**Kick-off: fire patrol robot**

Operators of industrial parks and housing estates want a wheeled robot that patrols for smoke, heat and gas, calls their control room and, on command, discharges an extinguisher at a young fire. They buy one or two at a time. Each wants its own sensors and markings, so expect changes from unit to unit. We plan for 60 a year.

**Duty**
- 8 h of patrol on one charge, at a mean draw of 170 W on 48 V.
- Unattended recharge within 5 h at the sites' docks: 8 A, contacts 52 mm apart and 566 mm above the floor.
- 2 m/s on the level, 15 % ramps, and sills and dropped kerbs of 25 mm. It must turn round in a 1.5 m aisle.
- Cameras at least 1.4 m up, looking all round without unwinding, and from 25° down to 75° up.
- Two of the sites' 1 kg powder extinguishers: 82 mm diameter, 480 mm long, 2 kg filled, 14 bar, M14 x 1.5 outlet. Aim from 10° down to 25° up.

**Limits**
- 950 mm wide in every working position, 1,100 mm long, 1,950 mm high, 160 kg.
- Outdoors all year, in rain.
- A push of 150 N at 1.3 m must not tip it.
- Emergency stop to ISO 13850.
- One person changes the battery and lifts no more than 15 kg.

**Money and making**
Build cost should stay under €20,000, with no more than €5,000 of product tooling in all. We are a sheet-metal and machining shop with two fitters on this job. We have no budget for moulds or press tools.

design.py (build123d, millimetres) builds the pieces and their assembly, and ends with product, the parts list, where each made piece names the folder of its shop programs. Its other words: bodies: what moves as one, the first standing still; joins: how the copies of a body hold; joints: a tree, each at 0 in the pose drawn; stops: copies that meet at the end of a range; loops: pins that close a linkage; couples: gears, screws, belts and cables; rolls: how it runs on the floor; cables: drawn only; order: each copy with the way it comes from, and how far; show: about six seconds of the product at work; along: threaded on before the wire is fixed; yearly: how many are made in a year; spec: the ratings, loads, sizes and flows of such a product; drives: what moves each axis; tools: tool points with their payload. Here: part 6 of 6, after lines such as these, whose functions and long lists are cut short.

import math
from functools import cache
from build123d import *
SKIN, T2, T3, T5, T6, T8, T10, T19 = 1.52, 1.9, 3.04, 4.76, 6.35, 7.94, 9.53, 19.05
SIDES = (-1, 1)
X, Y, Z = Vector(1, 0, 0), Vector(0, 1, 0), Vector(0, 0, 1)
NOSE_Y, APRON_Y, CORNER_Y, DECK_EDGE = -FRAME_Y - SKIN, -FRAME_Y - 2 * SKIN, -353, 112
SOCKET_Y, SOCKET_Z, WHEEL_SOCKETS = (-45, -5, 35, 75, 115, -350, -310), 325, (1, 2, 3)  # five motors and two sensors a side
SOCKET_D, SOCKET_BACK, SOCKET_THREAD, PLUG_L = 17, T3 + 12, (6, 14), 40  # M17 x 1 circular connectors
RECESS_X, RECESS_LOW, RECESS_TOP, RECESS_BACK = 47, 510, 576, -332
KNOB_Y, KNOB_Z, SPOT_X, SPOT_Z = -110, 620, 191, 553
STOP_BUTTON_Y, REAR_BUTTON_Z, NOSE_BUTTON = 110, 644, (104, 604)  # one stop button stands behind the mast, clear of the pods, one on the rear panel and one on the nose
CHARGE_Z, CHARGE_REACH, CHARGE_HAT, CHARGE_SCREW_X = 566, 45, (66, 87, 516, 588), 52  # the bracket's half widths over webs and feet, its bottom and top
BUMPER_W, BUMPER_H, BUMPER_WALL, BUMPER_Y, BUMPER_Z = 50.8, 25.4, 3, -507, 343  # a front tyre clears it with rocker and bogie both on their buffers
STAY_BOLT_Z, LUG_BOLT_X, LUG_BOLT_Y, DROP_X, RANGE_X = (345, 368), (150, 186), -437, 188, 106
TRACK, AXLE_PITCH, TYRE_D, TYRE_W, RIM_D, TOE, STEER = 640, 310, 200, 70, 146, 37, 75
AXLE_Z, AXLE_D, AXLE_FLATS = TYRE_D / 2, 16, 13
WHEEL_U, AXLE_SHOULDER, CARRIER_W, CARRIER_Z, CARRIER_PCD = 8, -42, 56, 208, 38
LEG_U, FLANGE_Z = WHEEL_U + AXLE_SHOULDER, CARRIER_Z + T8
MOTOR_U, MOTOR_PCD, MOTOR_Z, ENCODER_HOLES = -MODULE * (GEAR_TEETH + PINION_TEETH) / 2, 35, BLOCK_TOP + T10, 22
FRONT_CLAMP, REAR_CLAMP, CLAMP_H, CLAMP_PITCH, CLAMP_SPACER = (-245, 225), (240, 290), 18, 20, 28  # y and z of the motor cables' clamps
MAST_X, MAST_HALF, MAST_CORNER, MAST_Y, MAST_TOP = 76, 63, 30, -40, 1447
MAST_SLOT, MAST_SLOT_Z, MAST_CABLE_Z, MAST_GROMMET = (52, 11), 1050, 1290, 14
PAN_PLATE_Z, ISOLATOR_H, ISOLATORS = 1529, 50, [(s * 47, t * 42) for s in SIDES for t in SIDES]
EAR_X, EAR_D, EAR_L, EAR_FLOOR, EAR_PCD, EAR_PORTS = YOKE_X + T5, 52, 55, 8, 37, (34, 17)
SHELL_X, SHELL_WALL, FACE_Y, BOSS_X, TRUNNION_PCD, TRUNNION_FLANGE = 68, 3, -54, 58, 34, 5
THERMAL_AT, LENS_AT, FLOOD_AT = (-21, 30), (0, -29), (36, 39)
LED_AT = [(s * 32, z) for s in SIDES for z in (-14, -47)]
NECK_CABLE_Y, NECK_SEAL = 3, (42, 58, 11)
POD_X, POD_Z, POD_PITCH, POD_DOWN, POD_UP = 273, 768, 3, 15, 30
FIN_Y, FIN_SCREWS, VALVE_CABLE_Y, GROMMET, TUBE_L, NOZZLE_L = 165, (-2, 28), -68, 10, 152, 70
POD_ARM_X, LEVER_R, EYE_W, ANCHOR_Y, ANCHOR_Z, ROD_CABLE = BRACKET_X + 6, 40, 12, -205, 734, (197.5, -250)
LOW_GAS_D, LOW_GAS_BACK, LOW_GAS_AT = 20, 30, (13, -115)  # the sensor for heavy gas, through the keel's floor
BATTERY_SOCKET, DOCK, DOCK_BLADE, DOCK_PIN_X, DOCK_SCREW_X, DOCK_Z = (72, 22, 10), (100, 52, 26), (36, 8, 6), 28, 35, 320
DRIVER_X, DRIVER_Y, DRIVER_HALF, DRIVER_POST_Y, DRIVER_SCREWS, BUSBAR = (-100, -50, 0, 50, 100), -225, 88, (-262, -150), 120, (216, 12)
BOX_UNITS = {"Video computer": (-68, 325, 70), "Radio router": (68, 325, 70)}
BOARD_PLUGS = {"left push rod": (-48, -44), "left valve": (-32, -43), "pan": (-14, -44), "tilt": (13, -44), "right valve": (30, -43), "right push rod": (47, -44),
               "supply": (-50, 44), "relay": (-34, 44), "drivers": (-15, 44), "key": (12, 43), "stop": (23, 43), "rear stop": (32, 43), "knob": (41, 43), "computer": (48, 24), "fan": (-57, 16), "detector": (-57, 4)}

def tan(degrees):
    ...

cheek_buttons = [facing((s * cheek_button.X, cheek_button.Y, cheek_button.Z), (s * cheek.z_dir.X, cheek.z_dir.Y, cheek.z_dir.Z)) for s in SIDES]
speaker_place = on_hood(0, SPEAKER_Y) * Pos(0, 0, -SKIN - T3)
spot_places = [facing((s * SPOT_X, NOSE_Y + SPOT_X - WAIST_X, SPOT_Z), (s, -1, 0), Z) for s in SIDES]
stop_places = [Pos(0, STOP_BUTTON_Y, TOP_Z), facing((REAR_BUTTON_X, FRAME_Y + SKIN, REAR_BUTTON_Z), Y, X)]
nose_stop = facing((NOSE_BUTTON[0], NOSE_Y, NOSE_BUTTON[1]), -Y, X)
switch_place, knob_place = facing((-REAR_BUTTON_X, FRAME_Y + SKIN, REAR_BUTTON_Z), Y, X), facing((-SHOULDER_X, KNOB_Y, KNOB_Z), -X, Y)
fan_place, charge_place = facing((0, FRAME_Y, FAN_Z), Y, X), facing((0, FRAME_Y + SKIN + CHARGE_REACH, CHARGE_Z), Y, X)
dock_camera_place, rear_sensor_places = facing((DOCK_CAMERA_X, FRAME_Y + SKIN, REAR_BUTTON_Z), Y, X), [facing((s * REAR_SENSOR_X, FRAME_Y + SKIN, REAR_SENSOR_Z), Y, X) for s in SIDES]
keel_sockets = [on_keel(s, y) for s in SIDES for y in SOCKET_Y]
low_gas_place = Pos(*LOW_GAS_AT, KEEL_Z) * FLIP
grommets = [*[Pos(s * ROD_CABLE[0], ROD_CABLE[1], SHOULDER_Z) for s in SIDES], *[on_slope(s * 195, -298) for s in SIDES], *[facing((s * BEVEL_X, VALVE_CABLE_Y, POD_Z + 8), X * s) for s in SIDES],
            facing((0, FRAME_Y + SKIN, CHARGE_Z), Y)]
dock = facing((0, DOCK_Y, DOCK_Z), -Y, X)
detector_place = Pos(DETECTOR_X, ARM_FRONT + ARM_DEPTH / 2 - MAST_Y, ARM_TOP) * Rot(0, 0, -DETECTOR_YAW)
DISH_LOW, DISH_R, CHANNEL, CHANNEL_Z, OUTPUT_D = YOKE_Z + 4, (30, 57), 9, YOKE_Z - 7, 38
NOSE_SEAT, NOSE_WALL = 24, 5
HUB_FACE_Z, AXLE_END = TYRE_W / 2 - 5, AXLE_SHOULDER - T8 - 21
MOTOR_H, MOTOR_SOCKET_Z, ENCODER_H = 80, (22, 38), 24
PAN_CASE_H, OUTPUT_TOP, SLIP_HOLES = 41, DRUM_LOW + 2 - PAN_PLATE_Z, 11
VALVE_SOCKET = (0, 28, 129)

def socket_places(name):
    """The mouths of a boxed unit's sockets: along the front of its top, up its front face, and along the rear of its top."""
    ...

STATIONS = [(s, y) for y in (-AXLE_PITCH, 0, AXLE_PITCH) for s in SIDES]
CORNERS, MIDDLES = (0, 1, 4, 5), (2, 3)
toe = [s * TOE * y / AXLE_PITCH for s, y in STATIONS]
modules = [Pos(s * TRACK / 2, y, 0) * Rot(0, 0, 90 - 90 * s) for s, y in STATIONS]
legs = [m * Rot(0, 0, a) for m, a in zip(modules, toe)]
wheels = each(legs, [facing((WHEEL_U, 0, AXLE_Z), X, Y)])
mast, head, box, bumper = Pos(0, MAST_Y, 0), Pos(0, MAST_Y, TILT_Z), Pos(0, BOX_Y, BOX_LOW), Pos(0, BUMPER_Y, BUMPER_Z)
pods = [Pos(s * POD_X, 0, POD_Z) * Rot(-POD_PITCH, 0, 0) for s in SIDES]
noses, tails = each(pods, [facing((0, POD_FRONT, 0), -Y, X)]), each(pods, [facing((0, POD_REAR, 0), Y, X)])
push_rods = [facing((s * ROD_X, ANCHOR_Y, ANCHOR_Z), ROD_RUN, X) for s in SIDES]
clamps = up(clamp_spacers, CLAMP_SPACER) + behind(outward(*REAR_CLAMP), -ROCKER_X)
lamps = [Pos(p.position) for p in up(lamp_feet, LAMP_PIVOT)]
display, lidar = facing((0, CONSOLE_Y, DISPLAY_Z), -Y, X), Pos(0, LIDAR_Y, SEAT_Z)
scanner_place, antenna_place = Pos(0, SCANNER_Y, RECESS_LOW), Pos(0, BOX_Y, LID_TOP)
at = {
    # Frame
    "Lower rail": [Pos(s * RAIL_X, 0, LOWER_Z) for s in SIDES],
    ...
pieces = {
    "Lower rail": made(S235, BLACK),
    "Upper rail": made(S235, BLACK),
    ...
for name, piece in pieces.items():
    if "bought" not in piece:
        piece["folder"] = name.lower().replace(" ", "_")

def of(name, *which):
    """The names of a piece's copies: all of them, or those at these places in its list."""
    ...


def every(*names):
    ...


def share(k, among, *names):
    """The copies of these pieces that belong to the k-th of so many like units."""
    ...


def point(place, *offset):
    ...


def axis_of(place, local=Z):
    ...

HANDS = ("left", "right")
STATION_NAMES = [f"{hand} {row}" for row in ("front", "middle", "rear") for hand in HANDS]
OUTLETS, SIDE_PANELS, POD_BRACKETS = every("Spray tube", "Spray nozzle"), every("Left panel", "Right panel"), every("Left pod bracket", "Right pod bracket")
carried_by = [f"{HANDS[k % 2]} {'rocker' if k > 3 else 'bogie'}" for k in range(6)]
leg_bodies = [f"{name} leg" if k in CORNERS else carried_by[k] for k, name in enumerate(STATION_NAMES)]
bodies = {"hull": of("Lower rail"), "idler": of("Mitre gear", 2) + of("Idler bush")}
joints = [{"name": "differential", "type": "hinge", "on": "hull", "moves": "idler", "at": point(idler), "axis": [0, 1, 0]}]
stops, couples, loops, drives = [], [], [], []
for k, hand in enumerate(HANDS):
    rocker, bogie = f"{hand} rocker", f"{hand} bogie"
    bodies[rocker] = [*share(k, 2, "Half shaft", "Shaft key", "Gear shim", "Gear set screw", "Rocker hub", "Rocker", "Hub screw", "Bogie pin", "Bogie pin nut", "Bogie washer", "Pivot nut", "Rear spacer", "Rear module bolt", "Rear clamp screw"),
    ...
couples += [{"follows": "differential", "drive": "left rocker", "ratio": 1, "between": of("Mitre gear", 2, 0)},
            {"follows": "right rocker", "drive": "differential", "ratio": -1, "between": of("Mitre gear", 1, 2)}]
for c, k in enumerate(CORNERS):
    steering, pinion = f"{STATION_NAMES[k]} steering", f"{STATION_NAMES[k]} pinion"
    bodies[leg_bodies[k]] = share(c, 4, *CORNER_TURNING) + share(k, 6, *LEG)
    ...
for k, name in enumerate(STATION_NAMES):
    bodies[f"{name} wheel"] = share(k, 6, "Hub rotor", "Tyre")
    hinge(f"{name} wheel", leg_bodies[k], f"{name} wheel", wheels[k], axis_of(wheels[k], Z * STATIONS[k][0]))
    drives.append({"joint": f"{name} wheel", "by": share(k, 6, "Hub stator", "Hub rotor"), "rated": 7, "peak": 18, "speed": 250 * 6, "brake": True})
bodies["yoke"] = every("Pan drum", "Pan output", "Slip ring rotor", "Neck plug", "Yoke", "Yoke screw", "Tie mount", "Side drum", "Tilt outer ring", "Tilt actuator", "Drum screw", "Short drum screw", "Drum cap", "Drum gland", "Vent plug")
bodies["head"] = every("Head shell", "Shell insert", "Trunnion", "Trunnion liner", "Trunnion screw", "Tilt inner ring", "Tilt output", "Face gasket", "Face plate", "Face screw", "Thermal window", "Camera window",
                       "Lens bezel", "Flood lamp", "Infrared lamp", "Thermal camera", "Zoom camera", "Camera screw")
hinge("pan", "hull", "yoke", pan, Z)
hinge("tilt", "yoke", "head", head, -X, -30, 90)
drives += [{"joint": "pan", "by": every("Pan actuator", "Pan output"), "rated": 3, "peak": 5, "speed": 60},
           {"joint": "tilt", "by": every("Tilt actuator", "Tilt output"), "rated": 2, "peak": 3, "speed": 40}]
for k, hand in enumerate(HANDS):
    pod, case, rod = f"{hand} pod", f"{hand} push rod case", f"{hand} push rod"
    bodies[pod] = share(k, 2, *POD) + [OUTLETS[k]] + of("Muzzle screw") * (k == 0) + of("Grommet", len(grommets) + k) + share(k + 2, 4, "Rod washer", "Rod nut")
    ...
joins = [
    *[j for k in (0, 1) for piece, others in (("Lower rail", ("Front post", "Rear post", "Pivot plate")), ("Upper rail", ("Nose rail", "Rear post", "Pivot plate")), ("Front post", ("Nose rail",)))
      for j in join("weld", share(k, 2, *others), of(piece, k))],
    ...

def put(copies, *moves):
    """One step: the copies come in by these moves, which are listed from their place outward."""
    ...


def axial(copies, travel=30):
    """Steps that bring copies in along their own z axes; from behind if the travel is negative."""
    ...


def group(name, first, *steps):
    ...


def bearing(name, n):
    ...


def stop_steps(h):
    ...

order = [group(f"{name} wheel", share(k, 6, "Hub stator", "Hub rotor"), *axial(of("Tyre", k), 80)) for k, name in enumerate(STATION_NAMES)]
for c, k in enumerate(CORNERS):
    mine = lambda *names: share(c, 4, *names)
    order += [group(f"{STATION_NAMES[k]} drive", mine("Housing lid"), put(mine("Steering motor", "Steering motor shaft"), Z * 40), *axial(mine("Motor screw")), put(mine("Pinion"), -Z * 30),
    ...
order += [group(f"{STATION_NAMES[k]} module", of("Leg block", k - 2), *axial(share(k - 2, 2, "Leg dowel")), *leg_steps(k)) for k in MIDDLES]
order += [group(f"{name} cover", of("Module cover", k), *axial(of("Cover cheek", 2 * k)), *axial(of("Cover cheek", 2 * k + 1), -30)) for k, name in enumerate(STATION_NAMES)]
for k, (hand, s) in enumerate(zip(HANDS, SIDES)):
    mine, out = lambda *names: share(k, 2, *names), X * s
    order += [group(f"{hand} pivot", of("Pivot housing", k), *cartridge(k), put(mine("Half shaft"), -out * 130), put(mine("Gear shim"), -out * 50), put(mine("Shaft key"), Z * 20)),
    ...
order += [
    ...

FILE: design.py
    group("box", of("Box floor"), put(of("Box wall", 0), -Y * 40), put(of("Box wall", 1), Y * 40), *axial(of("Box nut"), 15), put(every(*BOX_UNITS), Z * 220), *axial(of("Box unit screw"))),
    group("bumper", of("Bumper"), put(of("Bumper lug"), -Z * 30), *axial(every("Bumper plug", "Drop sensor", "Range sensor"))),
    group("gas sensor", of("Gas sensor"), *axial(every("Sensor post", "Inlet gasket")), *axial(of("Sensor hatch")), *axial(of("Gas sensor screw"))),
    group("mast back", of("Mast back"), *axial(of("Sensor hatch nut"), 15)),
    group("mast", of("Mast front"), *axial(every("Mast nut", "Earth nut"), 20), put(["@mast back"], Y * 60), put(of("Mast foot"), -Z * 20), put(of("Mast cap"), Z * 20), put(of("Mast spigot"), Z * 20),
          put(of("Mast seal"), Z * 660), put(["@gas sensor"], Y * 140), *axial(every("Sensor hatch screw", "Earth screw"))),
    group("detector", of("Detector bracket"), put(every("Detector", "Detector window", "Detector shade"), Z * 30), *axial(of("Detector screw"))),
    group("face", of("Face plate"), *axial(every("Thermal window", "Camera window", "Flood lamp", "Infrared lamp")), *axial(of("Lens bezel")),
          *axial(every("Thermal camera", "Zoom camera"), -30), *axial(of("Camera screw"), 100)),
    group("head shell", of("Head shell"), *axial(of("Shell insert"), 12)),
    group("lined trunnion", of("Trunnion", 0), *axial(of("Trunnion liner"), -30)),
    group("pan drive", of("Pan plate"), put(every("Pan actuator", "Pan output"), -Z * 30), *axial(of("Pan screw")), put(every("Slip ring", "Slip ring rotor"), -Z * 30), *axial(of("Slip ring screw")),
          *axial(of("Neck plug")), *axial(of("Isolator"), -30)),
    group("head mount", of("Mount plate"), put(of("Mount collar"), -Z * 20), *axial(every("Neck seal", "Lock screw"))),
    *[group(f"{hand} drum", of("Side drum", k), put(bearing("Tilt", k), X * -s * 20), *axial(share(k, 2, "Drum gland", "Vent plug"), 20)) for k, (hand, s) in enumerate(zip(HANDS, SIDES))],
    group("head", ["@head mount"], put(["@pan drive"], Z * 40), *axial(of("Isolator screw")), put(of("Pan drum"), Z * 20), put(of("Yoke"), Z * 30), *axial(of("Yoke screw"), 40),
          put(["@head shell"], Z * 160), *[put([trunnion], X * -s * 32, -Y * 90) for trunnion, s in zip(("@lined trunnion", *of("Trunnion", 1)), SIDES)], *axial(of("Trunnion screw")),
          put(["@left drum"], -X * 20), put(["@right drum"], X * 20), put(of("Tie mount", 0), -X * 5, -Y * 40), put(of("Tie mount", 1), X * 5, -Y * 40),
          put(every("Tilt actuator", "Tilt output"), X * 60), *axial(every("Drum screw", "Short drum screw"), 70), *axial(of("Drum cap")),
          put(of("Face gasket"), -Y * 20), put(["@face"], -Y * 100), *axial(of("Face screw"))),
    # The frame is welded on its side, in a jig, on a mandrel through the bores of both pivot plates
    put(of("Lower rail", 0)),
    *[put(of(name, 0), -X * 40) for name in ("Front post", "Rear post", "Pivot plate", "Upper rail", "Nose rail")],
    put(every("Cross tube", "End tube", "Idler plate", "Tie plate"), X * 60),
    *[put(of(name, 1), X * 40) for name in ("Pivot plate", "Lower rail", "Front post", "Rear post", "Upper rail", "Nose rail")],
    put(of("Crush sleeve"), -Y * 35), put(every("Mast plate", "Hood bridge"), Z * 30), *axial(every("Rivet nut", "Bridge nut"), 15), *axial(of("Speaker stud"), -15),
    # Differential and keel
    put(["@left pivot"], -X * 160), put(["@right pivot"], X * 160), *axial(share(0, 2, "Pivot screw")), *stop_steps(0), *stop_steps(1),
    *[put(of("Mitre gear", k), X * -s * 43, -Z * 200) for k, s in enumerate(SIDES)], *axial(of("Gear set screw")),
    put(["@idler"], Y * 19, -Z * 200), put(["@idler pin"], Y * 180), *axial(of("Idler screw")), *axial(of("Idler steady")), *axial(of("Steady screw")),
    put(of("Speaker"), Vector(axis_of(speaker_place)) * -10, Y * 36, -Z * 500), *axial(of("Speaker nut"), 15),
    put(["@nose pan", "@keel pan"], -Z * 130), *axial(of("Keel screw")),
    # Trays and sides; the trays go in by the ways of their hatches, as they come out for service
    put(["@driver tray"], Z * 141, Y * 45, X * 400), *[put(of("Tray post", n, n + 1, n + 4, n + 5), Z * 20, X * s * 60) for n, s in zip((0, 2), SIDES)],
    put(["@driver roof"], Z * 20, Y * 48, X * 400), *axial(share(0, 2, "Tray screw"), 180),
    put(["@left panel"], -X * 140), put(["@right panel"], X * 140), *axial(of("Waist screw")),
    put(["@computer tray"], Z * 11, X * 400), *axial(share(1, 2, "Tray screw"), 180), *axial(of("Hatch cover"), 20), *axial(of("Hatch screw")),
    # Running gear
    put(["@left suspension"], -X * 80), put(["@right suspension"], X * 80), *axial(of("Pivot nut", 0, 2)),
    *[put([f"@{name} cover"], *[Z * 108] * bool(y), X * s * 150) for name, (s, y) in zip(STATION_NAMES, STATIONS)], *axial(every("Cover screw", "Housing screw"), 20),
    # Mast, pods and covers
    put(["@mast"], Z * 30), *[put(share(k, 2, "Mast bolt"), Z * 30) for k in (0, 1)],
    put(["@box"], Z * 40), *axial(of("Box screw"), 220), put(["@box lid"], Z * 50), *axial(of("Box lid screw")),
    put(of("Rain dam"), Z * 30), put(["@top cover"], Z * 4, Y * 15, Z * 250, Y * 400), *axial(of("Top cover screw")),
    put(["@left launcher"], -X * 80), put(["@right launcher"], X * 80), *axial(of("Pod bracket screw")),
    put(["@detector"], -X * 40), *axial(of("Bracket screw")), *axial(of("Mast grommet"), 20), put(["@head"], Z * 50), *axial(of("Collar screw")),
    put(of("Bumper stay"), -Y * 30), *axial(of("Stay bolt"), 60), *axial(of("Bumper nut", 0, 1, 2, 3), 20),
    put(["@nose"], -Y * 140), put(["@apron"], -Y * 100), *axial(every("Nose screw", "Apron screw")),
    *axial(of("Lamp bracket")), *axial(of("Lamp foot screw"), 60), put(["@left work lamp", "@right work lamp"], -Y * 70), *axial(of("Lamp screw"), 14),
    put(["@hood"], Z * 140, -Y * 100), *axial(of("Hood screw")),
    put(["@bumper"], -Y * 80), *axial(of("Lug bolt")), *axial(of("Bumper nut", 4, 5, 6, 7), 20), *axial(every("Lead plug", "Wheel plug"), 12),
    put(["@tail"], Y * 60), *axial(of("Rear screw")), put(["@charger"], Y * 30), *axial(of("Charge bracket screw"), 70),
    # Battery and extinguishers are loaded last, into the finished robot
    *[put(of("Ballast plate", k), X * -s * 60, Y * 300) for k, s in enumerate(SIDES)], *[put(share(k, 2, "Ballast screw"), X * -s * 70, Y * 300) for k, s in enumerate(SIDES)],
    put(of("Battery"), Y * 300), *axial(of("Battery screw")), put(["@door"], Y * 30), *axial(of("Door screw")),
    # A valve is plugged while it still stands before the sleeve; the slack of its lead then coils round its neck
    *[put([f"@{hand} charge"], Vector(axis_of(noses[k])) * 470) for k, hand in enumerate(HANDS)], *axial(of("Pod nose screw"), 50),
]


# ---------------------------------------------------------------- cables
def run(body, *corners):
    """A stretch of cable that is tied to one body, through these corners."""
    return body, [Vector(c) for c in corners]


def cable(d, *runs, finish="black rubber"):
    """Its corners are rounded; between two runs it hangs in a free loop."""
    through = []
    for body, corners in runs:
        ways = [(b - a).normalized() for a, b in zip(corners, corners[1:])]
        marks = [(corners[0], ways[0])]
        for corner, before, after in zip(corners[1:], ways, ways[1:]):
            back = 3.3 * d * tan(before.get_angle(after) / 2) + 0.5
            marks += [(corner - before * back, before), (corner + after * back, after)]
        marks.append((corners[-1], ways[-1]))
        through += [[body, [round(v, 2) for v in p], [round(v, 4) for v in way]] for p, way in marks]
    return {"d": d, "finish": finish, "through": through}


def lead(place, start, end):
    """Two corners on a place's z axis."""
    return [point(place, 0, 0, start), point(place, 0, 0, end)]


def socket(name, n, copy=0):
    return at[name][copy] * socket_places(name)[n]


def board_plug(name):
    return at["Safety board"][0] * Pos(*BOARD_PLUGS[name], 1.6)


def rising(place, z):
    """Straight up from a socket to that height."""
    return [point(place), [*point(place)[:2], z]]


def wire(d, *corners, **more):
    return cable(d, run("hull", *corners), **more)


def arch(d, a, b, z, *between, **more):
    """From one upright socket to another, across at that height."""
    return wire(d, *rising(a, z), *between, *rising(b, z)[::-1], **more)


# Supply rails. Each cable is drawn as one jacket round its cores; plugs inside the hull, lugs and cable ties are left out
#   48 V, 60 A fuse: LiFePO4 battery, 1.54 kWh, 60 A, on its dock, switched on by one pole of the key; charged at 8 A through the rear contacts, whose diode keeps them dead at other times.
#       Its own shunt counts the charge, and it sends charge and temperature over the dock's CAN contacts to the navigation computer and the display.
#       The fuse block feeds both converters, and through the contactor (100 A) the drives' plus busbar; the minus busbar returns to it. Leads of 16 mm2.
#       When the coil is called for, the precharger first fills the drivers' capacitors through 22 ohm (2.4 A at most), and then lets the contactor close.
#   48 V drives: five two-channel drivers (15 A rated, 30 A peak a channel), chained by CAN, brake feed and safe torque off; they share out the battery's 60 A. Six hub motors (5 A rated,
#       14 A peak) and four steering motors (2 A, 4 A peak) each have a channel and one cable, plugged at the keel, which also carries the encoder and, for the wheels, the brake.
#       Each steering encoder plugs into its motor. The drivers ramp the speed at 0.25 g at most. They and the brakes slow a wheel with 7 N m at most, 0.29 g, on any slope;
#       the rear wheels would lift at 0.56 g, which is more than the bogie wheels' peak torque gives.
#       It takes sills and dropped kerbs up to 30 mm, with 8 N m a wheel; the bumper's sensors stop it before a higher step.
#   24 V, 10 A converter, 8 A main fuse on the safety board. Each branch has a fuse of its own there, in a holder, and none is above the rating of its plug or of a slip ring's way.
#       Unswitched: the board's logic (fuse 0.5 A), fan (0.5 A), detector (1 A), and the safety relay with the contactor's coil, which its second contact switches (1 A).
#       Behind the safety relay: the drivers' torque enable and brake feed (2.2 A, fuse 3 A), pan (2 A), tilt (1 A, through the slip ring), the push rods (2 A each) and the release valves (1 A each).
#       The leads of pan, tilt and push rods also carry CAN, over which each gives its absolute position. The board's own CAN node opens a valve on two separate commands, arm and fire.
#   12 V, 20 A converter (240 W for 142 W with everything on), through eight branch fuses: navigation computer (it feeds the inertial and gas sensors, the docking camera and both rear sensors),
#       switch, video computer, router, lidar, speaker, head (cameras and their lamps, through the slip ring), and the lamp and sensor module (work and marker lamps, display, scanner,
#       start button, bumper sensors, low gas sensor).
#   Stop loop: all three stop buttons lie in series in both channels of the safety relay, the nose's by way of the one behind the mast; the key's run pole and the board's watchdog lie in its supply. Any of them takes the power from
#       every drive and valve, and the brakes close. The relay stays off until the reset button on the right cheek is pressed and the contactor's mirror contact shows it open.
#   Towing: the brakes have a second feed, with a 3 A fuse ahead of the main one, through the key's tow pole, the third contacts of all three stop buttons and the brake knob, all in series.
#       It ends at the drivers' release input, which reaches the brake coils alone, through diodes.
#       At tow the stop loop is open. The brakes stay off only while the knob is held in, and any stop button closes them. A flat battery is bridged by a supply on the charging contacts.
NAV, SWITCH, FRONT, FUSES, DRIVER, RELAY, BRANCH = "Navigation computer", "Network switch", "Lamp and sensor module", "Fuse block", "Motor driver", "Safety relay", "Branch fuses"
DROP_Y, FUSES_Z = (-120, -106, -92), 613  # where the two channels' cables and the 48 V leads go down behind the drivers; where the latter cross from the fuse block
LOOM_Z = {layer: 600 + 6 * layer for layer in range(-3, 13)}  # the layers of the loom over the computer tray; those up to 3 pass under the board's cover
mast_line = lambda x, y, *heights: [(x, MAST_Y + y, z) for z in heights]
in_head = lambda *corners: [point(head, *c) for c in corners]


def loom(layer, end, *plan):
    """Through these points of one layer of the loom, and down into a socket."""
    return [*[(x, y, LOOM_Z[layer]) for x, y in plan], *rising(end, LOOM_Z[layer])[::-1]]


def down_mast(x, y, layer, end):
    return loom(layer, end, (x, MAST_Y + y))


def from_fuses(n, z):
    """Out of the fuse block, and down behind the drivers to that height."""
    x = point(socket(FUSES, n))[0]
    return [*rising(socket(FUSES, n), FUSES_Z), (x, DROP_Y[2], FUSES_Z), (x, DROP_Y[2], z)]


def from_dock(x, back, z):
    return rising(dock * Pos(x, DOCK[1] / 2, back), z)


def from_detector(y):
    return [*lead(mast * detector_place * Pos(0, y), 0, -34), *mast_line(-104, y, MAST_CABLE_Z), *mast_line(-50, y, MAST_CABLE_Z)]


def from_slip_ring(y):
    return [*mast_line(0, y, PAN_PLATE_Z - PAN_CASE_H - 24, 1400), *mast_line(50, 2 * y, 1250)]


cables = [
    # 48 V
    *[wire(8, *from_fuses(n, 395), *from_dock(point(socket(FUSES, n))[0], 16, 395)[::-1], finish=colour) for n, colour in ((1, "red plastic"), (4, "black plastic"))],
    wire(3, *lead(switch_place * Pos(7, 0), -40, -60), (-80, 300, 676), (-58, 135, 676), (-58, 135, 512), *from_dock(-44, 5, 512)[::-1]),
    wire(8, *from_fuses(2, 370), *rising(socket("Contactor", 0), 370)[::-1], finish="orange plastic"),
    arch(4, socket("Precharger", 0), socket("Contactor", 3), 356),
    wire(8, *rising(socket("Contactor", 2), 370), (12, DROP_Y[2], 370), *lead(at["Busbar"][0] * Pos(-12, 0), 52, T2), finish="orange plastic"),
    wire(8, *from_fuses(5, at["Busbar"][1].position.Z), point(at["Busbar"][1], -38, 0, T2), finish="black plastic"),
    wire(5, *from_fuses(0, 342), *rising(socket("Converter 24 V", 0), 342)[::-1]),
    arch(5, socket("Converter 24 V", 1), socket("Converter 12 V", 1), 336),
    wire(5, *from_fuses(3, 513), (0, 356.2, 513), (0, 356.2, CHARGE_Z), point(charge_place, 0, 0, -8)),
    # 24 V, the stop loop and the towing feed
    wire(5, *rising(socket("Converter 24 V", 2), 356), (40, -78, 356), (40, -78, 526), (-6, 150, 526), *loom(1, board_plug("supply"), (-6, 150))),
    wire(4, *rising(socket(DRIVER, 0, 4), 533), (136, -159, 533), (136, -100, 533), (-6, 176, 533), *loom(2, board_plug("drivers"), (-6, 176))),
    *[arch(5, socket(DRIVER, 0, k), socket(DRIVER, 1, k + 1), 534) for k in range(len(DRIVER_X) - 1)],
    wire(3, *lead(cheek_buttons[1], -20, -31.5), (56, -315, 715), *loom(8, socket(RELAY, 0), (56, -315))),
    wire(4, *lead(stop_places[1], -42, -62), *loom(9, socket(RELAY, 1), (125, 300))),
    wire(4, point(stop_places[0], 0, 0, -42), *loom(12, socket(RELAY, 2), (0, STOP_BUTTON_Y))),
    wire(5, *rising(socket(RELAY, 3), LOOM_Z[8]), (-50, 150, LOOM_Z[8]), *loom(3, board_plug("relay"), (-10, 200))),
    wire(3, *rising(socket("Contactor", 1), 384), (0, -78, 384), (0, -78, 520), (-16, 146, 520), *loom(7, socket(RELAY, 4), (-16, 146))),
    wire(4, *lead(switch_place, -40, -80), (0, 305, LOOM_Z[8]), *loom(1, board_plug("key"), (72, 290))),
    wire(4, point(stop_places[0], 7, 0, -42), *loom(3, board_plug("stop"), (7, STOP_BUTTON_Y))),
    wire(5, *lead(nose_stop, -42, -62), (NOSE_BUTTON[0], NOSE_Y + 62, LOOM_Z[12]), (0, STOP_BUTTON_Y - 7, LOOM_Z[12]), point(stop_places[0], 0, -7, -42)),
    wire(4, *lead(stop_places[1] * Pos(7, 0), -42, -62), *loom(2, board_plug("rear stop"), (137, 290))),
    wire(4, *lead(knob_place, -42, -70), *loom(-1, board_plug("knob"), (-60, 60), (16, 140), (70, 200))),
    wire(3, *lead(fan_place * Pos(38, 0), -25, -50), *loom(0, board_plug("fan"), (26, 290), (26, 245))),
    # 12 V
    wire(6, *rising(socket("Converter 12 V", 0), 356), (-45, -78, 356), (-45, -78, 526), (-26, 140, 526), *loom(1, socket(BRANCH, 0), (-26, 140))),
    arch(4, socket(BRANCH, 4), socket(NAV, 0), LOOM_Z[6]),
    arch(3, socket(BRANCH, 8), socket(SWITCH, 5), LOOM_Z[0]),
    wire(4, *rising(socket("Video computer", 0), 790), (-80, 247, 790), (-80, 247, 696), *loom(11, socket(BRANCH, 6), (0, 200))),
    wire(3, *rising(socket("Radio router", 2), 770), (76, 247, 770), *loom(8, socket(BRANCH, 7), (76, 247))),
    # Data
    wire(4, *rising(socket(DRIVER, 1), 533), (-136, -159, 533), (-136, -100, 533), (-45, 165, 533), *loom(7, socket(NAV, 1), (-45, 165))),
    wire(3, *from_dock(-36, 5, 512), (-36, 180, 512), *loom(9, socket(NAV, 11), (-36, 180))),
    wire(3, *from_dock(44, 5, 510), (68, -78, 510), (68, -78, 622), (60, -200, 622), *lead(display * Pos(5, 0), -85, -13)),
    arch(4, socket(NAV, 2), socket("Inertial sensor", 0), LOOM_Z[5]),
    wire(4, *rising(socket(NAV, 6), LOOM_Z[8]), (-8, 190, LOOM_Z[8]), *loom(1, board_plug("computer"), (-8, 190), (90, 190))),
    arch(5, socket(NAV, 5), socket(SWITCH, 0), LOOM_Z[7]),
    wire(5, *rising(socket("Video computer", 2), 790), (-38, 247, 790), (-38, 247, 696), *loom(11, socket(SWITCH, 1))),
    arch(5, socket("Video computer", 1), socket("Radio router", 0), 802),
    wire(3, *lead(antenna_place, -12, -60), *rising(socket("Radio router", 1), 800)[::-1]),
    # Tail: the docking camera and both rear sensors
    wire(4, *lead(dock_camera_place, -30, -46), *loom(7, socket(NAV, 9), (10, 344))),
    *[wire(3, *lead(place, -8, -40), *loom(3, socket(NAV, n), (place.position.X, 340))) for place, n in zip(rear_sensor_places, (8, 10))],
    # Hood and nose: lidar, speaker and the lamp and sensor module each have a lead for data and one for power
    wire(5, *lead(lidar * Pos(3, 32), 0, -14), (3, -176, 810), *loom(10, socket(SWITCH, 2), (3, -176), (60, 100))),
    wire(3, *lead(lidar * Pos(-3, 32), 0, -14), (-3, -176, 810), *loom(11, socket(BRANCH, 3), (-3, -176))),
    wire(3, *lead(speaker_place * Pos(-5, 0), -32, -52), *loom(10, socket(NAV, 3), (-20, -200))),
    wire(3, *lead(speaker_place * Pos(5, 0), -32, -52), *loom(9, socket(BRANCH, 2), (-10, -200))),
    wire(5, *rising(socket(FRONT, 4), 335), (0, -333, 370), (-70, -333, 420), (-70, -333, 600), (-70, -60, 600), *loom(1, socket(BRANCH, 1), (0, 60))),
    wire(3, *rising(socket(FRONT, 6), 335), (26, -342, 368), (82, -342, 440), (82, -342, 590), (82, -60, 590), *loom(6, socket(NAV, 4), (-50, 100))),
    wire(3, *lead(cheek_buttons[0], -20, -31.5), (-56, -315, 715), (-56, -315, 610), (-82, -342, 580), (-82, -342, 440), (-26, -342, 368), *rising(socket(FRONT, 2), 335)[::-1]),
    wire(4, *lead(display, -13, -85), (-60, -310, 590), (-60, -342, 560), (-60, -342, 440), (-13, -342, 370), *rising(socket(FRONT, 3), 335)[::-1]),
    wire(4, point(scanner_place, 0, 36, 6.5), (0, -310, RECESS_LOW + 8), (60, -310, RECESS_LOW + 8), (60, -342, RECESS_LOW + 8), (60, -342, 440), (13, -342, 370), *rising(socket(FRONT, 5), 335)[::-1]),
    # Keel: the low gas sensor
    arch(3, low_gas_place * Pos(0, 0, -LOW_GAS_BACK), socket(FRONT, 13), 324),
    # Mast: the gas sensor, with a loop to draw it out by; the detector's Ethernet and 24 V; the pan actuator; and to the slip ring Ethernet, 12 V, and the tilt actuator's 24 V and CAN
    wire(4, *lead(socket("Gas sensor", 0), 0, 130), *mast_line(0, 30, 889, 980), *mast_line(-30, 36, 980), *down_mast(-30, 36, 11, socket(NAV, 7))),
    wire(5, *from_detector(-2), *down_mast(-50, -2, 9, socket(SWITCH, 3))),
    wire(3, *from_detector(2.5), *down_mast(-58, 2.5, 0, board_plug("detector"))),
    wire(3, *mast_line(11.9, 11.9, PAN_PLATE_Z - PAN_CASE_H, 1400), *mast_line(44, 18, 1300), *down_mast(44, 18, 0, board_plug("pan"))),
    wire(5, *from_slip_ring(0), *down_mast(50, 0, 7, socket(SWITCH, 4))),
    wire(3, *from_slip_ring(4.2), *down_mast(56, 8, 2, socket(BRANCH, 5))),
    wire(3, *from_slip_ring(-4.2), *down_mast(56, -8, 1, board_plug("tilt"))),
    # Head
    cable(3, run("head", *in_head((-21, 4, 30), (-21, 30, 30), (8, 48, 5), (8, 48, -22), (8, 32, -22)))),
    cable(1.5, run("head", *in_head((FLOOD_AT[0], -42.3, FLOOD_AT[1]), (FLOOD_AT[0], -25, FLOOD_AT[1]), (12, -25, 10), (12, -25, -10)))),
    *[cable(1.5, run("head", *in_head((x, -42.3, z), (x, -28, z), (x * 0.9, -22, LENS_AT[1] + (z - LENS_AT[1]) / 2), (math.copysign(19, x), -22, LENS_AT[1] + (z - LENS_AT[1]) / 2)))) for x, z in LED_AT],
]
for k, (hand, s) in enumerate(zip(HANDS, SIDES)):
    side = lambda *corners: [(s * x, y, z) for x, y, z in corners]
    keel_at = keel_sockets[k * len(SOCKET_Y):]
    front_socket = lambda n: rising(socket(FRONT, 4 + s * n), 335)[::-1]

    def to_keel(driver, channel, n, x):
        """From a driver's channel down into the keel, rearward in a lane at that x, and to the back of a socket."""
        (u, y, h), z = point(socket(DRIVER, 2 + channel, driver)), 388 + 10 * channel if driver != 2 else 372
        inward = point(keel_at[n], 0, 0, (s * x - keel_at[n].position.X) / axis_of(keel_at[n])[0])
        return wire(7, (u, y, h), (u, DROP_Y[channel], h), (u, DROP_Y[channel], z), (s * x, inward[1] if driver != 2 else DROP_Y[channel], z), inward, point(keel_at[n], 0, 0, -SOCKET_BACK))

    def from_plug(n, *runs):
        return cable(7, run("hull", *lead(keel_at[n], PLUG_L, PLUG_L + 3)), *runs)

    def to_corner(n, clamp, way, lower, upper):
        """Through a twin clamp: the lower cable hangs in a loop, and is tied to the carrier above the tyre; the upper one goes to the steering motor."""
        (x, y, z), axis, plug = point(clamp, 0, 0, CLAMP_H / 2), STATIONS[n][1], point(modules[n], MOTOR_U - 28, 0, MOTOR_Z + MOTOR_SOCKET_Z[0])
        low, high, drop, rise, tie = z - CLAMP_PITCH / 2, z + CLAMP_PITCH / 2, y + way * 34, axis + way * 30, LEG_U - T8 - 3.6
        loop = [*side(*lower), (x, y - way * 30, low), *[(x, u, h) for u, h in ((drop, low), (drop, 140), (rise, 140), (rise, 170))]]
        leg = [point(legs[n], -56, s * way * 30, 207), *[point(legs[n], u, 0, h) for u, h in ((tie, 207), (tie, 160), (-92, 140), (-92, AXLE_Z), (WHEEL_U + AXLE_END + 12, AXLE_Z))]]
        return [run(carried_by[n], *loop), run(leg_bodies[n], *leg)], [run(carried_by[n], *side(*upper), (x, y - way * 30, high), (x, y + way * 24, high), (x, axis, plug[2]), plug)]

    # The bogie's three leads hang from the keel in loops that leave slack with rocker and bogie both on their buffers
    front_wheel, front_motor = to_corner(k, clamps[k], -1, ((176, -20, 215), (176, -40, 165), (176, -110, 165), (183, -165, 215)), ((184, -50, 235), (184, -58, 190), (184, -110, 190), (183, -165, 235)))
    rear_wheel, rear_motor = to_corner(k + 4, clamps[k + 2], 1, ((187, 120, 238), (187, 150, 225)), ((187, 140, 262), (187, 165, 255)))
    neck = side(*mast_line(0, -s * NECK_CABLE_Y, PAN_PLATE_Z - PAN_CASE_H + 16, CHANNEL_Z + 4.5), *mast_line(20, 0, CHANNEL_Z + 4.5), *mast_line(55, 0, CHANNEL_Z + 3.5), *mast_line(EAR_X + 3, 0, 1569, 1596),
                *mast_line(EAR_X + EAR_PORTS[0], 0, 1596))
    coil = (56, VALVE_CABLE_Y, 0), (41, VALVE_CABLE_Y, 0), (41, -90, 0), (28, -94, -28), (-28, -98, -28), (-28, -102, VALVE_SOCKET[1]), (0, -106, VALVE_SOCKET[1]), (0, -VALVE_SOCKET[2], VALVE_SOCKET[1])
    cables += [
        to_keel(2 + 2 * s, 0, 0, 86), from_plug(0, *front_motor),
        to_keel(2 + 2 * s, 1, 1, 78), from_plug(1, *front_wheel),
        to_keel(2 + s, 0, 2, 70), from_plug(2, run(f"{hand} bogie", *side((188, 55, 230), (192, 100, 155), (196, 80, AXLE_Z), (205, 0, AXLE_Z)), point(wheels[k + 2], 0, 0, AXLE_END + 12))),
        to_keel(2 + s, 1, 3, 63), from_plug(3, *rear_wheel),
        to_keel(2, k, 4, 55), from_plug(4, *rear_motor),
        *[cable(3, run(carried_by[n], *[point(modules[n], u, 0, MOTOR_Z + z) for u, z in ((MOTOR_U + 28, MOTOR_SOCKET_Z[1]), (0, MOTOR_SOCKET_Z[1]), (0, ENCODER_H))])) for n in (k, k + 4)],
        # Pods
        cable(4, run("hull", *rising(board_plug(f"{hand} push rod"), 610), (point(board_plug(f"{hand} push rod"))[0], 140, 610), *side((100, 80, 610), (100, -190, 610), (*ROD_CABLE, 610), (*ROD_CABLE, 722))),
              run(f"{hand} push rod case", *lead(push_rods[k] * Pos(0, -14), -12, 11))),
        cable(3, run("hull", *rising(board_plug(f"{hand} valve"), 620), *side((107, 80, 620), (107, VALVE_CABLE_Y, 660)), *lead(grommets[4 + k], -31, 3)),
              run(f"{hand} pod", *[point(pods[k], -s * x, y, z) for x, y, z in coil])),
        # Lamps and bumper sensors
        wire(4, point(lamps[k], s * 18, 30, 0), *lead(grommets[2 + k], 22, -60), *side((120, -333, 600), (100, -333, 440), (39, -342, 365)), *front_socket(3)),
        wire(4, *lead(spot_places[k], -9, -15.2), *side((180.3, -342, SPOT_Z), (112, -342, SPOT_Z), (112, -342, 430), (52, -342, 360)), *front_socket(4)),
        wire(3, *side((DROP_X, BUMPER_Y + 14, 306), (DROP_X - 6, -385, 300)), *lead(keel_at[5], PLUG_L + 20, PLUG_L)),
        wire(3, *side((RANGE_X, BUMPER_Y - 3, 320), (RANGE_X, BUMPER_Y + 20, 320), (130, -404, 290), (176, -335, 284)), *lead(keel_at[6], PLUG_L + 20, PLUG_L)),
        *[wire(4, *lead(keel_at[n], -SOCKET_BACK, -38), *rising(socket(FRONT, m + k), 330)[::-1]) for n, m in ((5, 9), (6, 11))],
        # From the slip ring to the tilt actuator, and through the hollow trunnion to the cameras
        cable(3.5, run("yoke", *neck, *in_head((s * (EAR_X + EAR_PORTS[0]), 0, -15)))) if s > 0 else
        cable(3.5, run("yoke", *neck, *in_head((-EAR_X - EAR_PORTS[0], 0, 0), (-EAR_X - 20, 0, 0))), run("head", *in_head((-BOSS_X + 5, 0, 0), (-34, 0, 0), (-34, 50, -8), (-6, 50, -29), (-6, 32, -29)))),
    ]

# ---------------------------------------------------------------- the product
RUN = 500
steering_joints = {k: f"{STATION_NAMES[k]} steering" for k in CORNERS}
product = {
    "name": "Six-wheel fire patrol robot",
    "yearly": 60,
    "pieces": pieces,
    "bodies": bodies,
    "joins": joins,
    "joints": joints,
    "stops": stops,
    "loops": loops,
    "couples": couples,
    "drives": drives,
    "tools": [{"on": OUTLETS[k], "at": point(noses[k], 0, 0, NOSE_SEAT + length), "payload_kg": 1} for k, length in enumerate((TUBE_L, NOZZLE_L))],  # each pod's charge of powder
    "rolls": {"along": [0, -1, 0], "wheels": [[f"{STATION_NAMES[k]} wheel", *of("Tyre", k)] for k in MIDDLES]},
    "cables": cables,
    "order": order,
    "show": [{"move": {joint: -toe[k] for k, joint in steering_joints.items()}, "seconds": 1},
             {"move": {"roll": RUN, **{f"{STATION_NAMES[k]} wheel": math.degrees(RUN / AXLE_Z) for k in CORNERS}, "pan": 200, "tilt": 45}, "seconds": 2, "steady": True},
             {"move": {"pan": 0, "tilt": -20, **{joint: 40 * STATIONS[k][1] / AXLE_PITCH - toe[k] for k, joint in steering_joints.items()}}, "seconds": 1.5},
             {"move": {"left pod": POD_UP - POD_PITCH, "right pod": POD_UP - POD_PITCH}, "light": True, "seconds": 1},
             {"move": {"left pod": -POD_DOWN, "right pod": -POD_DOWN}, "seconds": 1}],
    "spec": {"size": [None, None, 1730], "grams": 150000, "volts": 48, "watts": 170, "run_hours": 8,
             "flows": [{"of": "nitrogen with powder", "bar": 14, "in": point(nose, 0, 0, NOSE_SEAT - 20), "out": point(nose, 0, 0, NOSE_SEAT + length - 3), "bore": 5} for nose, length in zip(noses, (TUBE_L, NOZZLE_L))]},
}
